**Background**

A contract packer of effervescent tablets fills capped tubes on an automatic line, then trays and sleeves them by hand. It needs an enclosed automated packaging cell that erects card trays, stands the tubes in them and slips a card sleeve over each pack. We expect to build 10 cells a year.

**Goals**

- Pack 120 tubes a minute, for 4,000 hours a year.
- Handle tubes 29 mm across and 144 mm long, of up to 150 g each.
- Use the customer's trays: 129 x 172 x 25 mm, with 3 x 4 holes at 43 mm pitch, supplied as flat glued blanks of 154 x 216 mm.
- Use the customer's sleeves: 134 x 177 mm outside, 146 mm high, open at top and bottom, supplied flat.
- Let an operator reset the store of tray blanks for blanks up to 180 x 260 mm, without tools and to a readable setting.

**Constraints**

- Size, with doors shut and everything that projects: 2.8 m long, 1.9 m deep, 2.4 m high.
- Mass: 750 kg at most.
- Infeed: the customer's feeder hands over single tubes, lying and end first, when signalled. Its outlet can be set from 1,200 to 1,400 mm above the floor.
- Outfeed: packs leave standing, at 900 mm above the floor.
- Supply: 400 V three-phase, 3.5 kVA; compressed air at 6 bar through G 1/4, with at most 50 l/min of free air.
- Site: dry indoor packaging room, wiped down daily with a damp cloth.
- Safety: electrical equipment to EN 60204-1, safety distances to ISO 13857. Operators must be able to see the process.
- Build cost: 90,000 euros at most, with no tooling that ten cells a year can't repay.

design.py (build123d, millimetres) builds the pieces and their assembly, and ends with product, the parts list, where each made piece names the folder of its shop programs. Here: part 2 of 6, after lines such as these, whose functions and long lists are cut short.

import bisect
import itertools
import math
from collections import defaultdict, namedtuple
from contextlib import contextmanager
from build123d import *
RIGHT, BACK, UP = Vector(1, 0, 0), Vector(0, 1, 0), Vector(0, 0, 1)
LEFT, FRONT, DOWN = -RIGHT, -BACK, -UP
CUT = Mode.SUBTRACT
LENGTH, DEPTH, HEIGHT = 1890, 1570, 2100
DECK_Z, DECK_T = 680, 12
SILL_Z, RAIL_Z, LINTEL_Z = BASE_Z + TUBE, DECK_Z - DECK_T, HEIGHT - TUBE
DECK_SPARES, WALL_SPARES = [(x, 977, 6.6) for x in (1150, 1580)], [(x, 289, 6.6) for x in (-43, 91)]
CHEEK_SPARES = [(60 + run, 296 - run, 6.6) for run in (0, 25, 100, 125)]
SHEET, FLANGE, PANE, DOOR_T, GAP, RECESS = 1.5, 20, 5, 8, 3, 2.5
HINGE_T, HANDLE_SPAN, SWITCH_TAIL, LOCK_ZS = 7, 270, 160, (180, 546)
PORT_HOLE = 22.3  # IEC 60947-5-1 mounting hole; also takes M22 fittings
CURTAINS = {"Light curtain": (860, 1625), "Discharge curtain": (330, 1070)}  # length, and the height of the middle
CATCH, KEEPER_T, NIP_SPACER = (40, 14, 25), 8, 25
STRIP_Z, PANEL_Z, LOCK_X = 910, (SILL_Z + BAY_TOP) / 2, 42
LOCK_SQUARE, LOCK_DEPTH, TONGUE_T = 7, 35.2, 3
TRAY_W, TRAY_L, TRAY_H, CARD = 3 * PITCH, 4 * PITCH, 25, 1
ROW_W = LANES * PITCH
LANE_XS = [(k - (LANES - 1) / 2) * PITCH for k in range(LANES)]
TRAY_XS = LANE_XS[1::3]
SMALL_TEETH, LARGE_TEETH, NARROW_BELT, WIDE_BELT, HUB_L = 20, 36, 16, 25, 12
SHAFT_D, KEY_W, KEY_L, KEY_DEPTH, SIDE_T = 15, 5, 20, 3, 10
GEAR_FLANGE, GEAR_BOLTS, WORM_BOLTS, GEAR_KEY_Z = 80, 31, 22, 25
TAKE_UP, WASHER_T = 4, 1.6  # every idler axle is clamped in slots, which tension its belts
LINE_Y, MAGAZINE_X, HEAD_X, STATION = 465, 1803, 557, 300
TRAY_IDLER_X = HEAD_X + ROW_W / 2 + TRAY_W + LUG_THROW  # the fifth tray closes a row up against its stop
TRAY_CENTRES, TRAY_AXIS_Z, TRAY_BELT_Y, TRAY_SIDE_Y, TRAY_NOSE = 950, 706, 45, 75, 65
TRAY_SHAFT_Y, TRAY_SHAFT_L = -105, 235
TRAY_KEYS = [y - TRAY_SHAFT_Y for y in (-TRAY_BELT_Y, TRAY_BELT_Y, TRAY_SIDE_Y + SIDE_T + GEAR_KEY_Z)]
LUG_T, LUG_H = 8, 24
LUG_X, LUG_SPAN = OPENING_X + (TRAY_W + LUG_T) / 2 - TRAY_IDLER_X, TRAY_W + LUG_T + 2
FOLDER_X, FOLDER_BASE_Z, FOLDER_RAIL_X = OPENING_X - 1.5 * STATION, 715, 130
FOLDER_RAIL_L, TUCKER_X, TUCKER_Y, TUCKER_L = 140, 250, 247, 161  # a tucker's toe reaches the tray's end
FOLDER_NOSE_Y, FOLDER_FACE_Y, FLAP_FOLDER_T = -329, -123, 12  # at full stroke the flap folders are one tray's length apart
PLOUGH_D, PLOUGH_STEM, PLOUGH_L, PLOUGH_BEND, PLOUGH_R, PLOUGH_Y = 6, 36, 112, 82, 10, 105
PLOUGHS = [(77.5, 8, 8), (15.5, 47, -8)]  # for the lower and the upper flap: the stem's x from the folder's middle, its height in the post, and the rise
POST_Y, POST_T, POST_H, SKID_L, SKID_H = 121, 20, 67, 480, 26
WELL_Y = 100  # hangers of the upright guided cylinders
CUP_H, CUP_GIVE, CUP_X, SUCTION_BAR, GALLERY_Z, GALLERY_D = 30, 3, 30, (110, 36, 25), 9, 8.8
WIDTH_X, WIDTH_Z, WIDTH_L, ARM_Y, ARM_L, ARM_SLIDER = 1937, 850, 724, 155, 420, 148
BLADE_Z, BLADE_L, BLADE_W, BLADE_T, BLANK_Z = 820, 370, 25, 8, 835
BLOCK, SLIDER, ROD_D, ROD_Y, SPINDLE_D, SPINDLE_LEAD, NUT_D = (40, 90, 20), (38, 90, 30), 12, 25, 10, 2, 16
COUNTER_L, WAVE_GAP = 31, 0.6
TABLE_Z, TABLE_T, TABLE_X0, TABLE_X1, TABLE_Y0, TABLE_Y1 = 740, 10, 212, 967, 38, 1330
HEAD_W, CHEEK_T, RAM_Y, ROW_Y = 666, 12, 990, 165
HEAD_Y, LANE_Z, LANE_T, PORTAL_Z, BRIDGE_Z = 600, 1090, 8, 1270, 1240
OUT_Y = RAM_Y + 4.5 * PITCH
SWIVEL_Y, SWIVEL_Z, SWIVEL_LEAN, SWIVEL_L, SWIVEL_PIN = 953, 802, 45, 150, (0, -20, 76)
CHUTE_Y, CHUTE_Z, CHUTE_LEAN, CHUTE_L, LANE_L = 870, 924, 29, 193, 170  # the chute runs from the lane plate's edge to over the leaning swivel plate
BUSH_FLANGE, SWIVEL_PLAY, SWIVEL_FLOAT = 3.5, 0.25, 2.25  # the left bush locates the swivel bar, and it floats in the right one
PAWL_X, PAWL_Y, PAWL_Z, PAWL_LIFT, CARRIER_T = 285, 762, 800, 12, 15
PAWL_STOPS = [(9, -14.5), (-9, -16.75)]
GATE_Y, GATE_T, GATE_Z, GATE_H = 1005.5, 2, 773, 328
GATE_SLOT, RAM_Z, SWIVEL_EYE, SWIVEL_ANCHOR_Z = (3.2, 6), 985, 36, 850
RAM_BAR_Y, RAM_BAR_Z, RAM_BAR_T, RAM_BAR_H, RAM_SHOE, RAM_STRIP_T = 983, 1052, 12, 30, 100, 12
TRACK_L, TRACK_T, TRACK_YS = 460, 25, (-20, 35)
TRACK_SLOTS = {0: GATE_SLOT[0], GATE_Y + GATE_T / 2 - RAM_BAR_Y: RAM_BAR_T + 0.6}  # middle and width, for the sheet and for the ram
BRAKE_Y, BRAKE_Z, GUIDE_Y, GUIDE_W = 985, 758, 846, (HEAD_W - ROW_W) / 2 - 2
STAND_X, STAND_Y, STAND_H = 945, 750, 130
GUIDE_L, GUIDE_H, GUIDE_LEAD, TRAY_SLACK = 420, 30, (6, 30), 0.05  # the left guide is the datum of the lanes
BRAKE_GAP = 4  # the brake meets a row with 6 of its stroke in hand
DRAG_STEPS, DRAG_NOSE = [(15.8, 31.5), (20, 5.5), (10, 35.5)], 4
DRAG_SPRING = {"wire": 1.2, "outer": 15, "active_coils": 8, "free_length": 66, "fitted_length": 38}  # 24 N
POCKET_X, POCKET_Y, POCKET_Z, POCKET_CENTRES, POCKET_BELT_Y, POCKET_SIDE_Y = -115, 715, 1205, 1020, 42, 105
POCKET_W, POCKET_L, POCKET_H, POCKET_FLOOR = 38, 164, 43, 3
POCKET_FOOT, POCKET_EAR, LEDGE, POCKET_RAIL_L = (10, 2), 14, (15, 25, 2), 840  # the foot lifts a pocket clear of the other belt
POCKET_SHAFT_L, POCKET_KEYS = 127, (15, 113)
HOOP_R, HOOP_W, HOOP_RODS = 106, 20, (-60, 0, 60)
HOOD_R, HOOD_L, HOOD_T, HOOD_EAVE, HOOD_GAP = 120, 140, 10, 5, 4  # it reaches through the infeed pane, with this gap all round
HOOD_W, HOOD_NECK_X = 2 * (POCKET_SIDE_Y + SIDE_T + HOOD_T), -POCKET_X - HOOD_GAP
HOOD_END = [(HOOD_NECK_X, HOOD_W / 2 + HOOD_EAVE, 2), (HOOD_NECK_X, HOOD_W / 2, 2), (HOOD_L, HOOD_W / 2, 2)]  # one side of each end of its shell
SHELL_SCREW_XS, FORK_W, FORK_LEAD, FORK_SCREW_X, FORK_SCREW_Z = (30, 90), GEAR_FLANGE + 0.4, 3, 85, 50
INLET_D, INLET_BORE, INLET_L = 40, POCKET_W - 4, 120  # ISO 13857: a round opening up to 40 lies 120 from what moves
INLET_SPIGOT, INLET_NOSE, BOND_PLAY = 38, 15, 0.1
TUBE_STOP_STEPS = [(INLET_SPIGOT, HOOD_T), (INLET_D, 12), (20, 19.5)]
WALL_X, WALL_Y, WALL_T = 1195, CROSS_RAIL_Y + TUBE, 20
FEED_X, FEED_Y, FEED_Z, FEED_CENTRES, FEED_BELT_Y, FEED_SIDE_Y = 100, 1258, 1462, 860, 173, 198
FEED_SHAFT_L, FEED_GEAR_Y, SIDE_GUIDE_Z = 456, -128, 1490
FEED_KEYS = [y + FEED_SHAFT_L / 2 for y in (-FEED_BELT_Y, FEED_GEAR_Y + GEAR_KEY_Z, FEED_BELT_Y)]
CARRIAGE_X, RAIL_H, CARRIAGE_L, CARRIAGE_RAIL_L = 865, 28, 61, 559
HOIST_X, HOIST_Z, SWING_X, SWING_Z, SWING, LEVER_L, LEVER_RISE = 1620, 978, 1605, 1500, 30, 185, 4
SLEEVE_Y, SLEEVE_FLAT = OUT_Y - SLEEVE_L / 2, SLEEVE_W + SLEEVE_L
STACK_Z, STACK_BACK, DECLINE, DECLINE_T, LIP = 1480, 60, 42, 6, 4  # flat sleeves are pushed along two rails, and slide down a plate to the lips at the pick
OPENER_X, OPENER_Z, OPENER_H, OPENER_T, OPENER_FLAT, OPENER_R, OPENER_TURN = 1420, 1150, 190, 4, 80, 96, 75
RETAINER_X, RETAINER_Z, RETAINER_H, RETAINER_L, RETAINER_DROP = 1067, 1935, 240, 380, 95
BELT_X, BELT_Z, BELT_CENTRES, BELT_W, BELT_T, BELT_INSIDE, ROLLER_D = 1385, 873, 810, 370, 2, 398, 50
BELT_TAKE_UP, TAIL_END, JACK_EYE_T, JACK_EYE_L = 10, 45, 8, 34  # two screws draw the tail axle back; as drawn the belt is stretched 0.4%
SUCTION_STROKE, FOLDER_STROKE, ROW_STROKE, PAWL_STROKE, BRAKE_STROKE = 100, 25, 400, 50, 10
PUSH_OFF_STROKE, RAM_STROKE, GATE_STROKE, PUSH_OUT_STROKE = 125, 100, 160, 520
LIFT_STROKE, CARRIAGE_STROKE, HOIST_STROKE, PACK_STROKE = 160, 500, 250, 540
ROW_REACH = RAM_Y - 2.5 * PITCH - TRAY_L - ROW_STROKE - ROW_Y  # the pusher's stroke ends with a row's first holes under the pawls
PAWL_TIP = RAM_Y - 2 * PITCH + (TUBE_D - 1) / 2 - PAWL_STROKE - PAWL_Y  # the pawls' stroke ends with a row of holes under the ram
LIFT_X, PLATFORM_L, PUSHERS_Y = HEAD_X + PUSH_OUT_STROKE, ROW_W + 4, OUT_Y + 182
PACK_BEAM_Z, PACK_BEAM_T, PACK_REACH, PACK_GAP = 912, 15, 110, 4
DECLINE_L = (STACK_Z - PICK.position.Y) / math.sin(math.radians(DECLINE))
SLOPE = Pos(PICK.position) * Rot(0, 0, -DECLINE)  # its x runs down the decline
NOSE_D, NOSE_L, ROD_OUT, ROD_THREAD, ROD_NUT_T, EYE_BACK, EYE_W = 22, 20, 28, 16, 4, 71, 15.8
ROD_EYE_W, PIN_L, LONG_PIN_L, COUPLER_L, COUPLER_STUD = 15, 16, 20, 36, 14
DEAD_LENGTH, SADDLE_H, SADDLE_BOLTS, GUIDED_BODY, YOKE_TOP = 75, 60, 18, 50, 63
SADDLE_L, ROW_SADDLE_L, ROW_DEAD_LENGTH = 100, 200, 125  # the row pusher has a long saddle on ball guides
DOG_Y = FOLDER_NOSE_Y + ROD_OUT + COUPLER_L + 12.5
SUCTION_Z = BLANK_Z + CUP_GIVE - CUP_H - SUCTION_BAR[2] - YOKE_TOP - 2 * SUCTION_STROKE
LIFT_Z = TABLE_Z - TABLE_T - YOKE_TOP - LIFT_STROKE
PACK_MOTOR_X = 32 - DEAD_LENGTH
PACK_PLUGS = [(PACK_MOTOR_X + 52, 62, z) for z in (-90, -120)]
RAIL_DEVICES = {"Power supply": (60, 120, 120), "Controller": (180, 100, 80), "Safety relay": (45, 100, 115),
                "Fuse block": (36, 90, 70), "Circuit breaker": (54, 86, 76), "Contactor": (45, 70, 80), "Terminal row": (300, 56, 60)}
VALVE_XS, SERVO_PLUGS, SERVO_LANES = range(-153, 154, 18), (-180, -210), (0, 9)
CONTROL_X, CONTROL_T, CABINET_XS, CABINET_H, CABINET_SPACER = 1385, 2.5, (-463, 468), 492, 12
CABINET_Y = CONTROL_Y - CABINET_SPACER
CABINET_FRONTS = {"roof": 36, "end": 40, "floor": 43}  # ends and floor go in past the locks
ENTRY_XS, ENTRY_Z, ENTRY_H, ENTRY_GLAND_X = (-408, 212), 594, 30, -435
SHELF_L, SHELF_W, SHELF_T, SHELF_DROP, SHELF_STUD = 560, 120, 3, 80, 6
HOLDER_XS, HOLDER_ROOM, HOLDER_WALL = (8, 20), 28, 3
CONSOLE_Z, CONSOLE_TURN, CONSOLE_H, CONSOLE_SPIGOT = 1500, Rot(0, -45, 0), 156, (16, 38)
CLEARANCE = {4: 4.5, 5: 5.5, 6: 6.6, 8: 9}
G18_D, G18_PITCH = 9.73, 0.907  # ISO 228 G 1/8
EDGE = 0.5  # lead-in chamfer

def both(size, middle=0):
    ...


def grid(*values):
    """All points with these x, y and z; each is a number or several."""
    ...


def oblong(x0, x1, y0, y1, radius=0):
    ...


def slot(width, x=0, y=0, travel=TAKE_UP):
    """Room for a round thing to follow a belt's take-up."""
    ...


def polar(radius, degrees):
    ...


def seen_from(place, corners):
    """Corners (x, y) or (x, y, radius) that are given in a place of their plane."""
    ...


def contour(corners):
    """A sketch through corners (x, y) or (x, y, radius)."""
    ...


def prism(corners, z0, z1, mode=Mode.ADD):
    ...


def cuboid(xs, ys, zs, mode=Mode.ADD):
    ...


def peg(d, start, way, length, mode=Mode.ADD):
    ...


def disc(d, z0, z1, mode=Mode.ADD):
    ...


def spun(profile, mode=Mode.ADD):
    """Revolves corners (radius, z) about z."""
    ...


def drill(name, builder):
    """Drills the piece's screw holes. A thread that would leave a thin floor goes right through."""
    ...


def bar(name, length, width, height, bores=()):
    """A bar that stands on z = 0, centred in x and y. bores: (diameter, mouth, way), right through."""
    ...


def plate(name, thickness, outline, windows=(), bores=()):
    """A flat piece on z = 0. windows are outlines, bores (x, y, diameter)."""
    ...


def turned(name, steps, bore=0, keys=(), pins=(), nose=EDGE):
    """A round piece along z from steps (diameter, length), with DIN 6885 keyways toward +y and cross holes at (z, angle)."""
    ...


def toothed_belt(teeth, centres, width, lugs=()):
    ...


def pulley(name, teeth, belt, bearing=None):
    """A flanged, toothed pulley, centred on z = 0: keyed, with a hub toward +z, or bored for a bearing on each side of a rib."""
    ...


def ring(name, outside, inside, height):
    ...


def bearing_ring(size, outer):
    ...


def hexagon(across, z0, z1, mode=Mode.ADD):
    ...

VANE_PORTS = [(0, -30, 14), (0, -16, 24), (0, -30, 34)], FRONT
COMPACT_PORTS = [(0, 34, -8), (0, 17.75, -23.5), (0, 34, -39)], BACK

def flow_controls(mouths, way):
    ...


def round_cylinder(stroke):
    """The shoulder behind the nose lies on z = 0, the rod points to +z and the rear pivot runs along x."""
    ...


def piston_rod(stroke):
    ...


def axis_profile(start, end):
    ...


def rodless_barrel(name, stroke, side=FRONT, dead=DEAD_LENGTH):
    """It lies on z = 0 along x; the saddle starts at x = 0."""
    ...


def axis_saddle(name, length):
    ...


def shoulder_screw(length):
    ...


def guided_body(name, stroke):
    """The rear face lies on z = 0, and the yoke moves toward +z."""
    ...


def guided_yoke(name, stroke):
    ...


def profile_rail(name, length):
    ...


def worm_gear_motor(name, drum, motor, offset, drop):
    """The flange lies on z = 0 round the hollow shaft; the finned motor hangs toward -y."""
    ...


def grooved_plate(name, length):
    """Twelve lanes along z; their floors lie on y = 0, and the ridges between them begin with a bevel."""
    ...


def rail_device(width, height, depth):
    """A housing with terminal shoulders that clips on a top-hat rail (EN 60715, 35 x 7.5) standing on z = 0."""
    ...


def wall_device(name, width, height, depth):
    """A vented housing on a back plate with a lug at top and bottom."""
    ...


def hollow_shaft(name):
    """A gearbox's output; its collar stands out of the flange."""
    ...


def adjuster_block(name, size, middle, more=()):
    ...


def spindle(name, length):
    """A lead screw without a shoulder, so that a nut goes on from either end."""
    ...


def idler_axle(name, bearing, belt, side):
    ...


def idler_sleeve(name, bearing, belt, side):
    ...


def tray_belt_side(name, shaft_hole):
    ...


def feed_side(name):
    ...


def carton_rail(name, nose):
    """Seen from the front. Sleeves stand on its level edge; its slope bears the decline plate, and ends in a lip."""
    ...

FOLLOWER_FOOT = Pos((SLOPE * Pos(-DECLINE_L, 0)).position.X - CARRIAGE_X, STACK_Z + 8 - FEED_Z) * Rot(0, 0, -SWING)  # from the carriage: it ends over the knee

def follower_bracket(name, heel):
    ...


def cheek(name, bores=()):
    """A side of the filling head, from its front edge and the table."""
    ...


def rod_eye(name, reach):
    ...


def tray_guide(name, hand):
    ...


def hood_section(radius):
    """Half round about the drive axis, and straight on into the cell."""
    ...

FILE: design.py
def make_hood_cheek():
    """It lies on a conveyor side, and its fork slides over the gearbox flange"""
    half, mouth = FORK_W / 2, HOOD_L - FORK_LEAD
    with BuildPart() as piece:
        extrude(hood_section(HOOD_R), HOOD_T)
        prism([(-half, -half, 5), (mouth, -half), (HOOD_L, -half - FORK_LEAD), (HOOD_L, half + FORK_LEAD), (mouth, half), (-half, half, 5)], 0, HOOD_T, CUT)
        peg(INLET_SPIGOT + BOND_PLAY, (INLET_X, INLET_Z, 0), UP, HOOD_T, CUT)
        drill("Hood cheek", piece)
    return piece.part


def make_hood_shell():
    """One sheet, bent hot about y, closes top, end and underside"""
    outside = HOOD_R + PANE
    side = [(-HOOD_L, HOOD_W / 2 + HOOD_EAVE, 0), *HOOD_END]
    with BuildPart() as piece:
        prism([(x, -y, radius) for x, y, radius in side] + side[::-1], *both(HOOD_L))
        extrude(Plane.XZ * hood_section(outside), HOOD_W, both=True, mode=Mode.INTERSECT)
        extrude(Plane.XZ * hood_section(HOOD_R), HOOD_W, both=True, mode=CUT)
        drill("Hood shell", piece)
    return piece.part


def make_tube_inlet():
    spigot = HOOD_T + INLET_NOSE
    return turned("Tube inlet", [(INLET_SPIGOT, spigot), (INLET_D, INLET_L - spigot)], bore=INLET_BORE)


def make_tube_stop():
    return turned("Tube stop", TUBE_STOP_STEPS)


def make_hinge_frame_leaf():
    with BuildPart() as piece:
        prism(oblong(-24, -1, *both(24), 3), 0, HINGE_T)
        peg(13, (0, -24, HINGE_T), BACK, 48)
        peg(14, (0, -10.1, HINGE_T), BACK, 20.2, CUT)
        peg(6, (0, -24, HINGE_T), BACK, 48)
        drill("Hinge frame leaf", piece)
    return piece.part


def make_hinge_door_leaf():
    with BuildPart() as piece:
        prism(oblong(1, 27, *both(24), 3), 0, HINGE_T)
        peg(14, (0, -24, HINGE_T), BACK, 48, CUT)
        peg(13, (0, -10, HINGE_T), BACK, 20)
        cuboid((1, 10), both(10), (0, HINGE_T))
        peg(6.1, (0, -10, HINGE_T), BACK, 20, CUT)
        drill("Hinge door leaf", piece)
    return piece.part


def make_bow_handle():
    with BuildPart() as piece:
        with BuildLine():
            FilletPolyline((-HANDLE_SPAN / 2, 0, 0), (-HANDLE_SPAN / 2, 0, 42), (HANDLE_SPAN / 2, 0, 42), (HANDLE_SPAN / 2, 0, 0), radius=22)
        with BuildSketch():
            with Locations((-HANDLE_SPAN / 2, 0)):
                Circle(6)
        sweep()
        drill("Bow handle", piece)
    return piece.part


def make_door_switch():
    with BuildPart() as piece:
        prism(oblong(*both(36), *both(10), 2), 0, 20)
        peg(5, (-36, 0, 10), LEFT, SWITCH_TAIL - 36)  # pigtail
        peg(10, (-SWITCH_TAIL, 0, 10), RIGHT, 45)  # M12 plug, with its knurled nut
        peg(14, (12 - SWITCH_TAIL, 0, 10), RIGHT, 14)
        drill("Door switch", piece)
    return piece.part


def make_switch_target():
    with BuildPart() as piece:
        with BuildSketch():
            SlotOverall(60, 18)
            with Locations((16, 0)):
                Circle(14)
        extrude(amount=8)
        drill("Switch target", piece)
    return piece.part


def make_door_catch():
    return bar("Door catch", *CATCH)


def make_catch_keeper():
    return turned("Catch keeper", [(18, KEEPER_T)])


def make_lock_housing():
    with BuildPart() as piece:
        spun([(5.05, -35), (9, -35), (9, -18), (11, -18), (11, 0), (16, 0), (14, 6), (5.05, 6)])
    return piece.part


def make_lock_wing():
    with BuildPart() as piece:
        disc(10, -LOCK_DEPTH, 7)
        cuboid(both(LOCK_SQUARE / 2), both(LOCK_SQUARE / 2), (-LOCK_DEPTH - TONGUE_T + 0.5, -LOCK_DEPTH))
        disc(22, 6.1, 12)
        prism(oblong(*both(22), *both(4), 3), 12, 28)
        drill("Lock wing", piece)
    return piece.part


def make_lock_tongue():
    return plate("Lock tongue", TONGUE_T, oblong(-58, 10, *both(10), 6), [oblong(*both(LOCK_SQUARE / 2 + 0.1), *both(LOCK_SQUARE / 2 + 0.1))])


def make_panel_nut():
    with BuildPart() as piece:
        hexagon(27, 0, 5)
        disc(22, 0, 5, CUT)
    return piece.part


def make_light_curtain():
    return bar("Light curtain", 22, CURTAINS["Light curtain"][0], 14)


def make_discharge_curtain():
    return bar("Discharge curtain", 22, CURTAINS["Discharge curtain"][0], 14)


# ---------------------------------------------------------------- Controls and air supply

def make_control_plate():
    entry = ENTRY_Z - PANEL_Z
    return plate("Control plate", CONTROL_T, oblong(*CABINET_XS, *both(274), 5), [oblong(*ENTRY_XS, *both(ENTRY_H / 2, entry), 5)], [(ENTRY_GLAND_X, entry, PORT_HOLE)])


def cabinet_sheet(side, xs):
    return plate(f"Cabinet {side}", SHEET, oblong(*xs, CABINET_FRONTS[side] + CONTROL_T - CABINET_Y, 0))


def make_cabinet_roof():
    return cabinet_sheet("roof", CABINET_XS)


def make_cabinet_floor():
    return cabinet_sheet("floor", CABINET_XS)


def make_cabinet_end():
    return cabinet_sheet("end", both(CABINET_H / 2))


def make_cabinet_spacer():
    return ring("Cabinet spacer", 16, 6.4, CABINET_SPACER)


def make_cable_entry_strip():
    """Its foam lips close round each cable; they are drawn spread along the whole length"""
    left, right = ENTRY_XS
    with BuildPart() as piece:
        for lip, z0, z1 in ((2.5, -2, 0), (0, 0, CONTROL_T), (2.5, CONTROL_T, CONTROL_T + 2)):
            prism(oblong(left - lip, right + lip, *both(ENTRY_H / 2 + lip), 5), z0, z1)
        cuboid((left + 2, right - 2), both(5.5), (-2, CONTROL_T + 2), CUT)
    return piece.part


def make_cable_shelf():
    tie_slots = [oblong(*both(8, x), *both(18, y), 7) for x, y in grid(range(-250, 251, 100), (33, 81))]
    return plate("Cable shelf", SHELF_T, oblong(*both(SHELF_L / 2), -10, SHELF_W - 10, 8), tie_slots)


def make_shelf_hanger():
    with BuildPart() as piece:
        hexagon(10, 0, SHELF_DROP)
        disc(5, SHELF_DROP, SHELF_DROP + SHELF_STUD)
        drill("Shelf hanger", piece)
    return piece.part


def make_cable_holder():
    with BuildPart() as piece:
        cuboid(HOLDER_XS, both(HOLDER_ROOM / 2 + HOLDER_WALL), (0, HOLDER_ROOM + 2 * HOLDER_WALL))
        cuboid(HOLDER_XS, both(HOLDER_ROOM / 2), (HOLDER_WALL, HOLDER_ROOM + HOLDER_WALL), CUT)
        fillet(piece.edges().filter_by(Axis.X), 4)
        prism([(-7, -7, 5), (HOLDER_XS[0], -7), (HOLDER_XS[0], 7), (-7, 7, 5)], 0, HOLDER_WALL)
        drill("Cable holder", piece)
    return piece.part


def make_air_plate():
    return plate("Air plate", CONTROL_T, oblong(*both(200), *both(274), 5), [oblong(*both(175), 90, 225, 10)])


def make_servo_drive():
    return wall_device("Servo drive", 50, 150, 140)


def make_inverter():
    return wall_device("Inverter", 72, 150, 130)


def make_top_hat_rail():
    with BuildPart() as piece:
        cuboid(both(190), both(13.5), (0, 7.5))
        cuboid(both(190), both(17.5), (6.5, 7.5))
        cuboid(both(190), both(12.5), (1, 7.5), CUT)
        drill("Top hat rail", piece)
    return piece.part


def make_power_supply():
    return rail_device(*RAIL_DEVICES["Power supply"])


def make_controller():
    return rail_device(*RAIL_DEVICES["Controller"])


def make_safety_relay():
    return rail_device(*RAIL_DEVICES["Safety relay"])


def make_fuse_block():
    return rail_device(*RAIL_DEVICES["Fuse block"])


def make_circuit_breaker():
    return rail_device(*RAIL_DEVICES["Circuit breaker"])


def make_contactor():
    return rail_device(*RAIL_DEVICES["Contactor"])


def make_terminal_row():
    return rail_device(*RAIL_DEVICES["Terminal row"])


def make_earth_stud():
    with BuildPart() as piece:
        hexagon(10, 0, 12)
        disc(6, -6, 0)
    return piece.part


def make_panel_earth_stud():
    return turned("Panel earth stud", [(10, 4), (6, 8)])


def make_wiring_duct():
    with BuildPart() as piece:
        cuboid(both(420), both(20), (0, 60))
        cuboid(both(420), both(18), (2, 60), CUT)
        with Locations(grid(range(-400, 401, 20), 0, 40)):
            Box(10, 40, 50, mode=CUT)
        drill("Wiring duct", piece)
    return piece.part


def make_valve_terminal():
    with BuildPart() as piece:
        cuboid(both(190), both(50), (0, 6))
        cuboid(both(175), both(50), (0, 45))
        with Locations(grid(VALVE_XS, 0, 58)):
            Box(14, 90, 26)
        drill("Valve terminal", piece)
    return piece.part


def make_service_unit():
    with BuildPart() as piece:
        cuboid(both(80), both(45), (0, 4))
        cuboid(both(90), both(25), (4, 60))
        peg(40, (-20, -25, 32), FRONT, 80)  # bowl
        for x in (-65, -20, 45):  # knobs and solenoid
            peg(32, (x, 25, 32), BACK, 35)
        peg(40, (-20, 0, 60), UP, 18)  # gauge
        drill("Service unit", piece)
    return piece.part


def make_vacuum_ejector():
    return wall_device("Vacuum ejector", 24, 80, 56)


def make_main_switch():
    with BuildPart() as piece:
        prism(oblong(*both(24), *both(24), 4), 0, 12)
        prism(oblong(*both(7), *both(22), 5), 12, 34)
        disc(22, -18, 0)
        disc(20, -60, -18)
    return piece.part


def make_emergency_stop():
    with BuildPart() as piece:
        spun([(0, -60), (10, -60), (10, -18), (11, -18), (11, 0), (15, 0), (15, 16), (20, 18), (20, 32, 8), (0, 32)])
    return piece.part


def make_mains_gland():
    with BuildPart() as piece:
        hexagon(27, 0, 6)
        spun([(0, -12), (11, -12), (11, 26, 4), (0, 26)])
        disc(12, -12, 26, CUT)
    return piece.part


def make_air_inlet():
    with BuildPart() as piece:
        hexagon(27, 0, 10)
        disc(22, -18, 0)
        disc(10, -18, 10, CUT)
    return piece.part


def make_touch_panel():
    """Its foot lies on z = 0, and its leads leave through the spigot."""
    with BuildPart() as piece:
        prism(oblong(*both(14), *both(100), 4), 0, 4)
        cuboid(both(10), both(60), (0, 42))
        disc(CONSOLE_SPIGOT[0], -CONSOLE_SPIGOT[1], 0)
        with Locations(CONSOLE_TURN):
            cuboid(both(22.5), both(CONSOLE_H / 2), (30, 280))
            cuboid((21.5, 22.5), both(52), (50, 210), CUT)  # screen
        drill("Touch panel", piece)
    return piece.part


def sensor(name, lens, way):
    with BuildPart() as piece:
        prism(oblong(*both(17), *both(11), 2), 0, 12)
        peg(9, (17, 0, 6), RIGHT, 45)
        peg(8, lens, -way, 1, CUT)
        drill(name, piece)
    return piece.part


def make_photocell():
    return sensor("Photocell", (0, 11, 6), BACK)


def make_flat_photocell():
    return sensor("Flat photocell", (0, 0, 12), UP)


# ---------------------------------------------------------------- Drive parts

def make_angle_gearbox():
    with BuildPart() as piece:
        prism(oblong(*both(GEAR_FLANGE / 2), *both(GEAR_FLANGE / 2), 6), 0, 12)
        disc(62, 12, 30)
        for z in (15, 21):  # ribs
            disc(70, z, z + 3)
        prism(oblong(*both(38), *both(38), 10), 27, 100)
        for z in range(36, 90, 8):  # cooling ribs on the three free sides
            for xs, ys in (((-38, -35), both(24)), ((35, 38), both(24)), (both(24), (35, 38))):
                cuboid(xs, ys, (z, z + 4), CUT)
        peg(60, (0, -38, 62), FRONT, 26)
        cuboid(both(36), (-78, -64), both(36, 62))  # takes a 60 mm servo flange
        disc(50, 98, 100, CUT)
        disc(36, 98, 99.5)  # bearing cap
        peg(12, (0, -51, 90), UP, 7)  # oil plug
        for x, y in grid(both(27), both(27)):
            peg(9, (x, y, 96), UP, 4, CUT)
        disc(28.2, 0, 70.1, CUT)
        drill("Angle gearbox", piece)
    return piece.part


def make_servo_motor():
    with BuildPart() as piece:
        with BuildSketch(Plane((0, -78, 62), z_dir=FRONT)) as section:
            Rectangle(60, 60)
            chamfer(section.vertices(), 6)
        extrude(amount=150)
        peg(56, (0, -228, 62), FRONT, 32)  # encoder
        for y in SERVO_PLUGS:
            peg(18, (0, y, 32), DOWN, 22)
    return piece.part


def make_gearbox_hollow_shaft():
    return hollow_shaft("Gearbox hollow shaft")


def make_feed_gear_motor():
    return worm_gear_motor("Feed gear motor", drum=86, motor=104, offset=25, drop=265)


def make_feed_hollow_shaft():
    return hollow_shaft("Feed hollow shaft")


def make_discharge_gear_motor():
    return worm_gear_motor("Discharge gear motor", drum=110, motor=130, offset=-42, drop=280)


def make_discharge_hollow_shaft():
    return hollow_shaft("Discharge hollow shaft")


def make_parallel_key():
    with BuildPart() as piece:
        with BuildSketch():
            SlotOverall(KEY_L, KEY_W)
        extrude(amount=KEY_W)
    return piece.part


def make_small_pulley():
    return pulley("Small pulley", SMALL_TEETH, NARROW_BELT)


def make_small_idler():
    return pulley("Small idler", SMALL_TEETH, NARROW_BELT, "6002")


def make_large_pulley():
    return pulley("Large pulley", LARGE_TEETH, WIDE_BELT)


def make_large_idler():
    return pulley("Large idler", LARGE_TEETH, WIDE_BELT, "6004")


def make_bearing_6002_inner_ring():
    return bearing_ring("6002", outer=False)


def make_bearing_6002_outer_ring():
    return bearing_ring("6002", outer=True)


def make_bearing_6004_inner_ring():
    return bearing_ring("6004", outer=False)


def make_bearing_6004_outer_ring():
    return bearing_ring("6004", outer=True)


def make_axle_washer():
    return ring("Axle washer", 16, 8.4, WASHER_T)


def make_flange_bearing_housing():
    with BuildPart() as piece:
        prism([(-34, -8, 5), (0, -23, 18), (34, -8, 5), (34, 8, 5), (0, 23, 18), (-34, 8, 5)], 0, 6)
        disc(38, 0, 11)
        disc(24.1, 0, 11, CUT)
        disc(30.1, 1.9, 9.1, CUT)
        drill("Flange bearing housing", piece)
    return piece.part


def make_flange_bearing_insert():
    with BuildPart() as piece:
        disc(24, 1, 19)
        disc(30, 2, 9)
        disc(SHAFT_D + 0.02, 1, 19, CUT)
        drill("Flange bearing insert", piece)
    return piece.part


def make_rail_carriage():
    with BuildPart() as piece:
        cuboid(both(CARRIAGE_L / 2), both(17), (4.3, RAIL_H))
        cuboid(both(CARRIAGE_L / 2), both(7.55), (4.3, 15.05), CUT)
        for y in both(7.5):  # ball tracks
            cuboid(both(CARRIAGE_L / 2), both(1.95, y), (7.05, 10.95))
        drill("Rail carriage", piece)
    return piece.part


def make_rodless_saddle():
    return axis_saddle("Rodless saddle", SADDLE_L)


def make_pivot_screw():
    return shoulder_screw(PIN_L)


def make_long_pivot_screw():
    return shoulder_screw(LONG_PIN_L)


def make_rod_coupler():
    """Its stud floats and tilts in the body, so that a guided load doesn't bend the piston rod; drawn as one piece"""
    with BuildPart() as piece:
        hexagon(19, 0, COUPLER_L - 10)
        disc(8, 0, COUPLER_L + COUPLER_STUD)
        hexagon(13, COUPLER_L - ROD_NUT_T, COUPLER_L)
        drill("Rod coupler", piece)
    return piece.part


# ---------------------------------------------------------------- Format adjusters

def make_adjuster_block():
    return adjuster_block("Adjuster block", BLOCK, SPINDLE_D, [(4, (0, 12, 0), UP)])


def make_arm_block():
    return adjuster_block("Arm block", BLOCK, SPINDLE_D, [(4, (0, 12, 0), UP)])


def make_retainer_block():
    return adjuster_block("Retainer block", BLOCK, SPINDLE_D, [(4, (0, 12, 0), UP)])


def make_reach_block():
    return adjuster_block("Reach block", BLOCK, SPINDLE_D)


def make_adjuster_slider():
    return adjuster_block("Adjuster slider", SLIDER, NUT_D)


def make_arm_slider():
    return adjuster_block("Arm slider", SLIDER, NUT_D)


def make_width_rod():
    return turned("Width rod", [(ROD_D - 0.05, WIDTH_L)])


def make_length_rod():
    return turned("Length rod", [(ROD_D - 0.05, ARM_L)])


def make_height_rod():
    return turned("Height rod", [(ROD_D - 0.05, RETAINER_H)])


def make_reach_rod():
    return turned("Reach rod", [(ROD_D - 0.05, RETAINER_L)])


def make_width_spindle():
    return spindle("Width spindle", WIDTH_L)  # half right-handed, half left-handed


def make_length_spindle():
    return spindle("Length spindle", ARM_L)


def make_height_spindle():
    return spindle("Height spindle", RETAINER_H)


def make_reach_spindle():
    return spindle("Reach spindle", RETAINER_L)


def make_spindle_nut():
    return turned("Spindle nut", [(NUT_D + 0.04, SLIDER[2]), (NUT_D + 6, 3)], bore=SPINDLE_D)


def make_set_collar():
    return turned("Set collar", [(2 * SPINDLE_D, 10)], bore=SPINDLE_D)  # DIN 705


def make_position_counter():
    with BuildPart() as piece:
        prism([(-16.5, -16, 6), (16.5, -16, 6), (16.5, 31, 3), (-16.5, 31, 3)], 0, COUNTER_L)
        cuboid(both(11), (30, 31), (10, 20), CUT)  # window
        peg(3.9, (0, 12, 0), DOWN, 6)  # torque pin
        disc(SPINDLE_D + 0.2, 0, COUNTER_L, CUT)
    return piece.part


def make_spindle_knob():
    with BuildPart() as piece:
        spun([(0, 0), (11, 0), (11, 12), (16, 14), (16, 28, 3), (0, 28)])
        disc(SPINDLE_D, 0, 21, CUT)
        drill("Spindle knob", piece)
    return piece.part


def make_wave_washer():
    return ring("Wave washer", 20, 10.5, WAVE_GAP + 0.15)  # drawn flat, and a little into the knob


# ---------------------------------------------------------------- Erector

def make_tray_belt_front_side():
    return tray_belt_side("Tray belt front side", 20)


def make_tray_belt_back_side():
    return tray_belt_side("Tray belt back side", 32)


def make_tray_slide_rail():
    return bar("Tray slide rail", TRAY_CENTRES - 110, 38, 15)


def make_tray_drive_shaft():
    return turned("Tray drive shaft", [(SHAFT_D, TRAY_SHAFT_L)], keys=TRAY_KEYS)


def make_tray_axle():
    return idler_axle("Tray axle", "6002", TRAY_BELT_Y, TRAY_SIDE_Y)


def make_tray_axle_sleeve():
    return idler_sleeve("Tray axle sleeve", "6002", TRAY_BELT_Y, TRAY_SIDE_Y)


def make_tray_belt():
    lugs = [LUG_X + k * STATION - lead for k in range(1, 5) for lead in (LUG_SPAN, 0)]
    return toothed_belt(SMALL_TEETH, TRAY_CENTRES, NARROW_BELT, lugs[:-1])


def make_tray_belt_lugs():
    """The lugs on the upper runs of both belts, which square the sleeves; the two that round the idler are left out"""
    lugs = [-k * STATION - lead for k in range(3) for lead in (0, LUG_SPAN)]
    with BuildPart() as piece:
        for x, z in grid(lugs[:-1], both(TRAY_BELT_Y)):
            cuboid(both(LUG_T / 2, x), (0, LUG_H), both(NARROW_BELT / 2, z))
    return piece.part


def make_suction_hanger():
    return bar("Suction hanger", 80, 12, RAIL_Z - SUCTION_Z)


def make_well_floor():
    return bar("Well floor", 80, 2 * WELL_Y + 12, 12)


def make_suction_cylinder():
    return guided_body("Suction cylinder", SUCTION_STROKE)


def make_suction_yoke():
    return guided_yoke("Suction yoke", SUCTION_STROKE)


def make_suction_bar():
    length, width, height = SUCTION_BAR
    with BuildPart() as piece:
        cuboid(both(length / 2), both(width / 2), (0, height))
        drill("Suction bar", piece)
        peg(GALLERY_D, (-length / 2, 0, GALLERY_Z), RIGHT, length, CUT)
    return piece.part


def make_suction_cup():
    with BuildPart() as piece:
        spun([(2, -7), (G18_D / 2, -7), (G18_D / 2, 0), (8, 0), (8, 8), (19, 14), (11, 21), (20, CUP_H), (18, CUP_H), (8, 21), (15, 14), (2, 9)])
    return piece.part


def make_vacuum_fitting():
    with BuildPart() as piece:
        spun([(2, -6), (G18_D / 2, -6), (G18_D / 2, 0), (6.5, 0), (6.5, 16), (3, 16), (3, 4), (2, 4)])
    return piece.part


def make_gallery_plug():
    with BuildPart() as piece:
        spun([(0, -6), (G18_D / 2, -6), (G18_D / 2, 0), (7, 0), (7, 3), (0, 3)])
        hexagon(5, -1, 3, CUT)
    return piece.part


def make_folder_spacer():
    return turned("Folder spacer", [(25, FOLDER_BASE_Z - DECK_Z)], bore=9)


def make_folder_base():
    tongue = [(-42, -295, 20), (-42, -360, 20), (42, -360, 20), (42, -295, 20)]
    return plate("Folder base", 10, [(-335, -295, 15), *tongue, (335, -295, 15), (335, -120, 15), (-335, -120, 15)], [oblong(*both(12), DOG_Y - 15.5, DOG_Y + 16.5 + FOLDER_STROKE, 2)])


def make_folder_rail():
    return profile_rail("Folder rail", FOLDER_RAIL_L)


def make_folder_slide():
    right, left = [[(x + 25, -137), (x + 25, FOLDER_FACE_Y), (x - 25, FOLDER_FACE_Y), (x - 25, -137)] for x in both(-STATION / 2)]
    notch = [(30, -137, 3), (30, -169, 5), (-30, -169, 5), (-30, -137, 3)]  # for the plough post
    return plate("Folder slide", 10, [(-232, -203, 8), (-15, -203, 10), (-15, -303, 5), (15, -303, 5), (15, -203, 10), (232, -203, 8), (232, -137, 3), *right, *notch, *left, (-232, -137, 3)])


def make_folder_nose_block():
    return bar("Folder nose block", 56, 34, NOSE_L)


def make_folder_dog():
    return bar("Folder dog", 20, 25, 68)


def make_flap_folder():
    """At the second stop it presses the turned flaps home, so that their tabs lock in the slits. A notch clears the upper plough."""
    end = [(82, -16, 3), (82, -6), (50, -6, 2), (50, 6, 2), (82, 6), (82, 27, 3)]
    return plate("Flap folder", FLAP_FOLDER_T, end + [(-x, *rest) for x, *rest in end[::-1]])


def make_dust_flap_presser():
    """At the first stop it goes in between the open flaps, and bends the dust flaps 3 past square so that they stay."""
    return plate("Dust flap presser", 6, oblong(*both(55), -151, 3 - TRAY_L / 2 - FOLDER_STROKE, 5))


def make_flap_plough():
    """A bent rod, its stem along -y. Set on a slant, it turns a flap over as the tray passes"""
    with BuildPart() as piece:
        with BuildLine():
            FilletPolyline((0, -PLOUGH_STEM), (0, 0), polar(PLOUGH_L, 90 - PLOUGH_BEND), radius=PLOUGH_R)
        with BuildSketch(Plane.XZ.offset(PLOUGH_STEM)):
            Circle(PLOUGH_D / 2)
        sweep()
    return piece.part

def make_plough_post():
    (low_x, low_z, _), (high_x, _, _) = PLOUGHS
    outline = [(high_x - 10, 0), (low_x + 10, 0), (low_x + 10, low_z + 10, 3), (high_x + 10, low_z + 10, 3), (high_x + 10, POST_H), (high_x - 10, POST_H)]
    return plate("Plough post", POST_T, outline, bores=[(x, z, PLOUGH_D + 0.1) for x, z, _ in PLOUGHS])


def make_skid_bridge():
    return bar("Skid bridge", 30, 2 * (POST_Y + POST_T), 8)


def make_tray_skid():
    end = SKID_L / 2
    return plate("Tray skid", 10, [(25 - end, 0, 20), (end - 25, 0, 20), (end, 8), (end, 12), (15, SKID_H), (-15, SKID_H), (-end, 12), (-end, 8)])


def make_rod_lock_nut():
    with BuildPart() as piece:
        hexagon(13, 0, ROD_NUT_T)
        disc(8, 0, ROD_NUT_T, CUT)
    return piece.part


def make_folder_cylinder():
    return round_cylinder(FOLDER_STROKE)


def make_folder_piston_rod():
    return piston_rod(FOLDER_STROKE)


def make_tucker_actuator():
    with BuildPart() as piece:
        prism(oblong(*both(21), *both(21), 4), 0, 6)
        disc(32, 6, 42)
        flow_controls(*VANE_PORTS)
        disc(8.1, 8, 42, CUT)
        drill("Tucker actuator", piece)
    return piece.part


def make_tucker_shaft():
    with BuildPart() as piece:
        disc(7.97, 8.1, 80)
        cuboid((-4, -3), both(4), (65, 80), CUT)  # flat for the set screw
    return piece.part


def make_tucker_arm():
    with BuildPart() as piece:
        prism([(-14, 0), (116, 0, 4), (116, -45, 3), (TUCKER_L, -45, 3), (TUCKER_L, -30, 3), (131, -30, 3), (131, 15, 8), (-14, 15)], -7.5, 7.5)  # the toe passes between the closing flaps
        peg(8, (0, 0, 0), BACK, 15, CUT)
        drill("Tucker arm", piece)
    return piece.part


def make_magazine_leg():
    return plate("Magazine leg", 20, [(-90, 0), (-47, 0), (-47, 150, 15), (-15, 175), (0, 175), (0, 215), (-50, 215, 10), (-90, 170, 20)])


def make_magazine_bar():
    return bar("Magazine bar", 20, WIDTH_L, 40)


def make_arm_link():
    return plate("Arm link", 8, oblong(*both(20), -46, 62, 3))


def make_front_blade_holder():
    return plate("Front blade holder", 12, [(15, -19), (15, 39), (-90, 39), (-90, 120), (-110, 120), (-110, 17, 10), (-15, 17, 5), (-15, -19)])


def make_back_blade_holder():
    return plate("Back blade holder", 12, [(-80, -39), (35, -39), (35, -17), (15, 19), (-15, 19), (-80, -17)])


def make_end_blade_holder():
    return plate("End blade holder", 12, [(10, -20), (10, 20), (-32, 95), (-58, 95), (-58, 60), (-10, -20)])


def make_magazine_blade():
    return plate("Magazine blade", BLADE_T, [(-BLADE_W / 2, 0), (BLADE_W / 2, 0), (BLADE_W / 2, BLADE_L - 30), (4, BLADE_L, 3), (-4, BLADE_L, 3), (-BLADE_W / 2, BLADE_L - 30)])


# ---------------------------------------------------------------- Table and pushers

def make_table_spacer():
    return turned("Table spacer", [(35, TABLE_Z - TABLE_T - DECK_Z)], bore=9)


def make_left_table():
    return plate("Left table", TABLE_T, [(TABLE_X0 - HEAD_X, 0, 12), (0, 0), (0, TABLE_Y1 - TABLE_Y0), (TABLE_X0 - HEAD_X, TABLE_Y1 - TABLE_Y0, 12)])


def make_right_table():
    right, back, belt_x, lift_x = TABLE_X1 - HEAD_X, TABLE_Y1 - TABLE_Y0, TRAY_IDLER_X - TRAY_NOSE - 2 - HEAD_X, ROW_W / 2
    (near, far), lift_y = both(TRAY_SIDE_Y + SIDE_T + 2, LINE_Y - TABLE_Y0), OUT_Y - 92 - TABLE_Y0
    belt_way = [(right, near), (belt_x, near), (belt_x, far), (right, far)]
    return plate("Right table", TABLE_T, [(0, 0), (right, 0, 12), *belt_way, (right, lift_y, 5), (lift_x, lift_y, 3), (lift_x, back, 5), (0, back)])


def make_tray_stop():
    return plate("Tray stop", 12, oblong(-55, 0, -140, 110, 8))


def make_back_fence():
    return bar("Back fence", ROW_W - 2, 15, 20)


def make_row_cylinder():
    return rodless_barrel("Row cylinder", ROW_STROKE, dead=ROW_DEAD_LENGTH)


def make_row_saddle():
    return axis_saddle("Row saddle", ROW_SADDLE_L)


def make_pusher_glide():
    return turned("Pusher glide", [(20, 2.95), (6, 6)])


def make_row_riser():
    return bar("Row riser", 60, 60, 15)


def make_row_pusher_arm():
    return plate("Row pusher arm", 10, [(-30, -30, 3), (633, -30, 3), (633, -4, 3), (110, -4, 5), (110, 30, 3), (-30, 30, 3)])


def make_row_pusher():
    return plate("Row pusher", 12, oblong(*both(ROW_W / 2 - 2), -30, ROW_REACH, 8), [oblong(*both(47, x), 70, 125, 12) for x in TRAY_XS])


def make_push_out_cylinder():
    return rodless_barrel("Push out cylinder", PUSH_OUT_STROKE)


def make_push_out_riser():
    return bar("Push out riser", 60, 60, 30)


def make_push_out_arm():
    return plate("Push out arm", 10, [(-30, 30, 3), (-30, -40, 10), (20, -262, 3), (48, -262), (48, 30, 3)])


def make_push_out_face():
    return bar("Push out face", 20, 166, 25)


def make_lift_hanger():
    return bar("Lift hanger", 80, 12, RAIL_Z - LIFT_Z)


def make_lift_cylinder():
    return guided_body("Lift cylinder", LIFT_STROKE)


def make_lift_yoke():
    return guided_yoke("Lift yoke", LIFT_STROKE)


def make_lift_platform():
    return plate("Lift platform", TABLE_T, oblong(*both(PLATFORM_L / 2), -90, 105, 3))


def make_pack_pusher_leg():
    return bar("Pack pusher leg", 20, 50, PACK_BEAM_Z - DECK_Z)


def make_pack_pusher_beam():
    return bar("Pack pusher beam", PACK_STROKE + 2 * DEAD_LENGTH, 50, PACK_BEAM_T)


def make_pack_axis():
    """A toothed-belt axis; its angle gear and servo motor hang behind the left end"""
    with BuildPart() as piece:
        axis_profile(-DEAD_LENGTH, PACK_STROKE + DEAD_LENGTH)
        cuboid((-DEAD_LENGTH, 24 - DEAD_LENGTH), (24, 32), (4, 44))
        prism(oblong(*both(32, PACK_MOTOR_X), 32, 92, 6), -10, 52)
        prism(oblong(*both(30, PACK_MOTOR_X), 32, 92, 8), -140, -10)
        for plug in PACK_PLUGS:
            peg(18, plug, LEFT, 22)
        drill("Pack axis", piece)
    return piece.part


def make_pack_axis_saddle():
    return axis_saddle("Pack axis saddle", SADDLE_L)


def make_lift_end_fence():
    """It stops a row on the lowered lift, and bridges the gap from the raised lift to the belt"""
    return plate("Lift end fence", 8, oblong(*both(90), 0, TABLE_Z + LIFT_STROKE - 1 - DECK_Z))


def make_pack_pusher_arm():
    heel, toe = both(10, -PACK_REACH)
    return plate("Pack pusher arm", 10, [(30, 30, 3), (-30, 30, 3), (heel - 20, -55, 10), (heel, -262, 3), (toe, -262, 3), (toe, -85, 10), (30, -30, 10)])


def make_pack_pusher_face():
    return bar("Pack pusher face", 20, 166, 82)


# ---------------------------------------------------------------- Filling head

def make_left_cheek():
    return cheek("Left cheek")


def make_right_cheek():
    return cheek("Right cheek", [(BRAKE_Y - HEAD_Y, BRAKE_Z - TABLE_Z, 11), *CHEEK_SPARES])


def make_cheek_dowel():
    return turned("Cheek dowel", [(5.04, 2 * TABLE_T)], bore=3)


def make_left_tray_guide():
    return tray_guide("Left tray guide", 1)


def make_right_tray_guide():
    return tray_guide("Right tray guide", -1)


def make_drag_plunger():
    return turned("Drag plunger", DRAG_STEPS, nose=DRAG_NOSE)


def make_drag_spring():
    return ring("Drag spring", DRAG_SPRING["outer"], DRAG_SPRING["outer"] - 2 * DRAG_SPRING["wire"], DRAG_SPRING["fitted_length"])


def make_drag_plug():
    with BuildPart() as piece:
        disc(NOSE_D, 0, CHEEK_T)
        chamfer(piece.edges().filter_by(GeomType.CIRCLE), EDGE)
        hexagon(8, CHEEK_T - 6, CHEEK_T, CUT)
    return piece.part


def make_brake_cylinder():
    with BuildPart() as piece:
        prism(oblong(*both(17.75), *both(17.75), 5), -47, 0)
        for x in both(16.5):  # grooves for the end switches
            peg(4.5, (x, 0, 0), DOWN, 47, CUT)
        for point in grid(both(11), both(11), -47):  # sockets of the cover screws
            peg(7, point, UP, 2, CUT)
        flow_controls(*COMPACT_PORTS)
        disc(20, -38, -20, CUT)
        disc(10.1, -20, 0, CUT)
        drill("Brake cylinder", piece)
    return piece.part


def make_brake_piston_rod():
    with BuildPart() as piece:
        spun([(0, -37.9), (9.95, -37.9), (9.95, -30.1), (5, -30.1), (5, 6), (3, 6), (3, 16), (0, 16)])
    return piece.part


def make_brake_plunger():
    return turned("Brake plunger", [(10, CHEEK_T + (HEAD_W - ROW_W) / 2 - BRAKE_GAP - 6)])


def make_swivel_bush():
    with BuildPart() as piece:
        spun([(4 + EDGE, -CHEEK_T), (6.02 - EDGE, -CHEEK_T), (6.02, EDGE - CHEEK_T), (6.02, 0), (9, 0), (9, BUSH_FLANGE), (4, BUSH_FLANGE), (4, EDGE - CHEEK_T)])
    return piece.part


def make_sensor_stand():
    return plate("Sensor stand", 12, [(-20, 0), (20, 0), (10, STAND_H + 15, 3), (-10, STAND_H + 15, 3)], bores=[(0, STAND_H, 8.1)])


def make_sensor_rod():
    return turned("Sensor rod", [(8, 130)])


def make_cylinder_bridge():
    return bar("Cylinder bridge", HEAD_W, 40, 20)


def make_swivel_anchor():
    return bar("Swivel anchor", 12, 102, 40)


def make_swivel_bar():
    return bar("Swivel bar", HEAD_W - 2 * BUSH_FLANGE - SWIVEL_PLAY - SWIVEL_FLOAT, 20, 25)


def make_swivel_lever():
    return bar("Swivel lever", 12, 20, SWIVEL_PIN[2] + 22)


def make_swivel_plate():
    return grooved_plate("Swivel plate", SWIVEL_L)


def make_swivel_rod_eye():
    return rod_eye("Swivel rod eye", SWIVEL_EYE)


def make_chute():
    return grooved_plate("Chute", CHUTE_L)


def make_chute_bar():
    return bar("Chute bar", HEAD_W, 20, 30)


def make_short_cylinder():
    return round_cylinder(PAWL_STROKE)


def make_short_piston_rod():
    return piston_rod(PAWL_STROKE)


def make_pawl_nose_block():
    return bar("Pawl nose block", 68, 40, NOSE_L)


def make_pawl_carrier():
    sole = TABLE_Z + GUIDE_H + 0.1 - PAWL_Z  # it slides on the tray guide, which takes the weight off the piston rod
    return plate("Pawl carrier", CARRIER_T, oblong(-54, 16, sole, sole + 45), bores=[(0, 0, 8), *[(x, y, 4) for x, y in PAWL_STOPS]])


def make_stop_pin():
    return turned("Stop pin", [(4, 24)])


def make_pawl_bar():
    return bar("Pawl bar", 2 * PAWL_X - PIN_L, 25, 25)


def make_pawl():
    claw = [(PAWL_TIP, -15, 3), (PAWL_TIP, -43, 2), (PAWL_TIP - 8, -43, 1), (PAWL_TIP - 20, -29, 4)]
    return plate("Pawl", 8, [(12.5, 12), (30, 12, 5), (55, -15, 5), *claw, (50, -29, 5), (28, -12, 4), (12.5, -12)])


def make_push_off_cylinder():
    return rodless_barrel("Push off cylinder", PUSH_OFF_STROKE)


def make_comb_block():
    return bar("Comb block", 100, 60, 12)


def make_push_off_comb():
    heel = HEAD_W / 2 - SADDLE_H - 1
    teeth = [corner for x in LANE_XS[::-1] for corner in [(x + 3, 32), (x + 3, 75), (x - 3, 75), (x - 3, 32)]]
    arch = [(-heel, -25), (12 - heel, -25), (12 - heel, 12, 4), (heel - 12, 12, 4), (heel - 12, -25), (heel, -25)]
    return plate("Push off comb", 12, [*arch, (heel, 32), *teeth, (-heel, 32)])


def make_lane_plate():
    slots = [corner for x in LANE_XS[::-1] for corner in [(x + 4.5, LANE_L), (x + 4.5, 15), (x - 4.5, 15), (x - 4.5, LANE_L)]]
    return plate("Lane plate", LANE_T, [(-352, 0), (351, 0), (351, LANE_L), *slots, (-352, LANE_L)])


def make_sheet_guide():
    with BuildPart() as piece:
        cuboid(both(TRACK_L / 2), TRACK_YS, (0, TRACK_T))
        for y, width in TRACK_SLOTS.items():
            cuboid(both(TRACK_L / 2), both(width / 2, y), (TRACK_T - GATE_SLOT[1], TRACK_T), CUT)
        drill("Sheet guide", piece)
    return piece.part


def make_positioning_sheet():
    return plate("Positioning sheet", GATE_T, oblong(*both(HEAD_W / 2 - 20), 0, GATE_H, 3))


def make_sheet_block():
    return bar("Sheet block", 50, 30, 30)


def make_portal_bar():
    return bar("Portal bar", HEAD_W + 2 * CHEEK_T, 40, 15)


def make_sheet_cylinder():
    return round_cylinder(GATE_STROKE)


def make_sheet_piston_rod():
    return piston_rod(GATE_STROKE)


def make_ram_bridge():
    return bar("Ram bridge", HEAD_W, 65, 20)


def make_bridge_web():
    return bar("Bridge web", HEAD_W - 2, 12, 75)


def make_long_cylinder():
    return round_cylinder(RAM_STROKE)


def make_long_piston_rod():
    return piston_rod(RAM_STROKE)


def make_ram_rod():
    return turned("Ram rod", [(16, BRIDGE_Z + 20 - ROD_OUT - COUPLER_L - RAM_BAR_Z - RAM_BAR_H)])


def make_ram_bar():
    """Its tall ends run in the guides on the cheeks, and take the couple of a one-sided load"""
    end = HEAD_W / 2 - TRACK_T + GATE_SLOT[1] - 0.5
    shoe = [(end, 0, 3), (end, RAM_SHOE, 3), (end - RAM_BAR_H, RAM_SHOE, 3), (end - RAM_BAR_H, RAM_BAR_H, 15)]
    return plate("Ram bar", RAM_BAR_T, shoe + [(-x, y, radius) for x, y, radius in shoe[::-1]])


def make_ram_strip():
    return bar("Ram strip", ROW_W, RAM_STRIP_T, RAM_BAR_Z + RAM_BAR_H - 2 - RAM_Z)


# ---------------------------------------------------------------- Pocket conveyor

def make_head_front_plate():
    half = HEAD_W / 2 + CHEEK_T
    return plate("Head front plate", 10, [(-half, 0), (half, 0), (half, 172, 130), (-half, 172)], [oblong(*both(40, x - 65), 79, 91, 5) for x in TRAY_XS])


def make_conveyor_brace():
    return plate("Conveyor brace", 10, [(-182, 0), (-182, -24), (-10, -270), (12, -270), (12, -174), (-1, -174), (-1, 0)], [[(-155, -24, 3), (-22, -214, 3), (-22, -24, 3)]])


def make_conveyor_post():
    return bar("Conveyor post", 20, 20, 315)


def make_conveyor_front_side():
    return plate("Conveyor front side", SIDE_T, [(-55, -55, 8), (POCKET_CENTRES + 55, -55, 54), (POCKET_CENTRES + 55, 55, 54), (-55, 55, 8)], [oblong(276, 471, -30, 42, 5), slot(CLEARANCE[8], POCKET_CENTRES)], bores=[(0, 0, 32)])


def make_conveyor_back_side():
    end, rim = POCKET_CENTRES + TAKE_UP, HOOP_R + HOOP_W
    return plate("Conveyor back side", SIDE_T, [(-55, -55, 8), (end, -55), (end, -rim), (end + rim, -rim, 120), (end + rim, rim, 120), (end, rim), (end, 55), (-55, 55, 8)], [slot(CLEARANCE[8], POCKET_CENTRES)], [(0, 0, 32)])


def make_conveyor_spreader():
    return bar("Conveyor spreader", 15, 2 * POCKET_SIDE_Y, 76)


def make_pocket_slide_rail():
    return bar("Pocket slide rail", POCKET_RAIL_L, 30, 15)


def make_pocket_centre_rail():
    return bar("Pocket centre rail", POCKET_RAIL_L, 40, 23)  # it bears the pockets on the upper run


def make_pocket_ledge():
    """An angle along z with ramped ends; on the lower run the pockets' ears slide on a pair of them"""
    width, height, wall = LEDGE
    with BuildPart() as piece:
        prism([(0, 0), (width, 0), (width, wall), (wall, wall), (wall, height), (0, height)], *both(POCKET_RAIL_L / 2))
        ramps = [(0, -POCKET_RAIL_L / 2), (height, height - POCKET_RAIL_L / 2), (height, POCKET_RAIL_L / 2 - height), (0, POCKET_RAIL_L / 2)]
        extrude(Plane.YZ * contour(ramps), width, both=True, mode=Mode.INTERSECT)
        drill("Pocket ledge", piece)
    return piece.part


def make_pocket_drive_shaft():
    return turned("Pocket drive shaft", [(SHAFT_D, POCKET_SHAFT_L)], keys=POCKET_KEYS)


def make_pocket_axle():
    return idler_axle("Pocket axle", "6004", POCKET_BELT_Y, POCKET_SIDE_Y)


def make_pocket_axle_sleeve():
    return idler_sleeve("Pocket axle sleeve", "6004", POCKET_BELT_Y, POCKET_SIDE_Y)


def make_axle_cap():
    return turned("Axle cap", [(45, 8)], bore=9)


def make_pocket_belt():
    return toothed_belt(LARGE_TEETH, POCKET_CENTRES, WIDE_BELT)


def make_pocket():
    half, (weld, lift) = POCKET_W / 2, POCKET_FOOT
    floor = lift + POCKET_FLOOR
    with BuildPart() as piece:
        prism([(-half, lift), (half, lift), (half, POCKET_H), (half - 2, POCKET_H), (half - 2, floor, 6), (2 - half, floor, 6), (2 - half, POCKET_H), (-half, POCKET_H)], *both(POCKET_L / 2))
        cuboid(both(weld / 2), (0, lift), both(WIDE_BELT / 2, -POCKET_BELT_Y))
        cuboid(both(weld / 2), (lift, floor), both(POCKET_L / 2 + POCKET_EAR))
    return piece.part


def make_hoop():
    rim = HOOP_R + HOOP_W
    with BuildPart() as piece:
        with BuildSketch():
            Circle(rim)
            Circle(HOOP_R, mode=CUT)
            Polygon((0, 0), (0, 2 * rim), (-2 * rim, 0), (0, -2 * rim), align=None, mode=CUT)
            with Locations([polar(rim - HOOP_W / 2, angle) for angle in HOOP_RODS]):
                Circle(5.1, mode=CUT)
        extrude(amount=5)
    return piece.part


def make_hoop_rod():
    return turned("Hoop rod", [(10, 190)])


# ---------------------------------------------------------------- Carton station

def make_wall_plate():
    top, hoist_way = HEIGHT - DECK_Z, oblong(*both(33, SWING_X - WALL_X), SWING_Z - DECK_Z - 35, SWING_Z - DECK_Z + HOIST_STROKE + 33, 32)
    tongues = [(0, 303, 5), (-217, 303), (-217, 182), (0, 182, 5), (0, 92, 5), (-217, 92)]
    outline = [(-217, 0), (655, 0), (655, 160), (510, 160, 5), (510, 250, 5), (580, 250), (580, top), (0, top), *tongues]
    return plate("Wall plate", WALL_T, outline, [oblong(358, 625, 42, 127, 10), hoist_way, slot(20, BELT_X - WALL_X, BELT_Z - DECK_Z, BELT_TAKE_UP)], WALL_SPARES)


def make_feed_front_side():
    return feed_side("Feed front side")


def make_feed_back_side():
    return feed_side("Feed back side")


def make_feed_front_beam():
    return bar("Feed front beam", FEED_CENTRES - 80, 35, 50)


def make_feed_back_beam():
    return bar("Feed back beam", FEED_CENTRES - 80, 35, 50)


def make_feed_drive_shaft():
    return turned("Feed drive shaft", [(SHAFT_D, FEED_SHAFT_L)], keys=FEED_KEYS)


def make_feed_axle():
    return idler_axle("Feed axle", "6002", FEED_BELT_Y, FEED_SIDE_Y)


def make_feed_axle_sleeve():
    return idler_sleeve("Feed axle sleeve", "6002", FEED_BELT_Y, FEED_SIDE_Y)


def make_torque_plate():
    return plate("Torque plate", 10, [(-34, -37, 8), (125, -37), (125, -5, 5), (34, 32, 8), (-34, 32, 8)], bores=[(0, 0, 32)])


def make_index_star():
    return plate("Index star", 3, [polar(radius, 30 * k + turn) for k in range(12) for radius, turn in ((38, -10), (50, -5), (50, 5), (38, 10))], bores=[(*polar(24, 60 * k), 12) for k in range(6)])


def make_feed_belt():
    return toothed_belt(SMALL_TEETH, FEED_CENTRES, NARROW_BELT)


def make_feed_belt_cleat():
    return bar("Feed belt cleat", 40, 46, 14)


def make_carriage_rail():
    return profile_rail("Carriage rail", CARRIAGE_RAIL_L)


def make_rubber_buffer():
    return turned("Rubber buffer", [(6, 10), (20, 20)])


def make_carriage_plate():
    return follower_bracket("Carriage plate", [(-30, -22), (30, -22), (30, FOLLOWER_FOOT.position.Y, 10)])


def make_follower_bracket():
    return follower_bracket("Follower bracket", [(-30, FOLLOWER_FOOT.position.Y)])


def make_carton_follower():
    return plate("Carton follower", 6, oblong(*both(FEED_SIDE_Y - 35 - RAIL_H), 0, 120, 4), [oblong(*both(95), 30, 90, 15)])  # it leans as the sleeves do


def make_decline_plate():
    return plate("Decline plate", DECLINE_T, oblong(0.5 - DECLINE_L, -0.5, *both(SLEEVE_FLAT / 2 + 30), 3), [oblong(50 - DECLINE_L, -50, *both(35, y), 20) for y in (-38, 90)])


def make_decline_fence():
    """Its tapered upper end centres the sleeves."""
    return plate("Decline fence", 12, [(25 - DECLINE_L, -3), (105 - DECLINE_L, -14), (-5, -14, 3), (-5, 14, 3), (105 - DECLINE_L, 14), (25 - DECLINE_L, 3)])


def make_carton_side_guide():
    outline = [(0, 0), (840, 0), (840, -65), (945, -150), (1005, -150), (1005, 185), (0, 185)]
    return plate("Carton side guide", 10, outline)


def make_carton_rail():
    return carton_rail("Carton rail", seen_from(SLOPE, [(12, -35, 5)]))


def make_opening_rail():
    """It runs on under the path of the sleeves, and holds the opener."""
    left, right, top = OPENER_X + 10, OPENER_X + OPENER_FLAT, OPENER_Z + OPENER_H - 40
    horn = [(right, OPENER_Z - 65, 10), (right, top, 8), (left, top, 8), (left, OPENER_Z - 10, 8)]
    return carton_rail("Opening rail", [(OPENER_X - 80, OPENER_Z - 65, 30), *horn, (OPENER_X - 70, OPENER_Z - 10, 20), *seen_from(SLOPE, [(14, -20, 5)])])
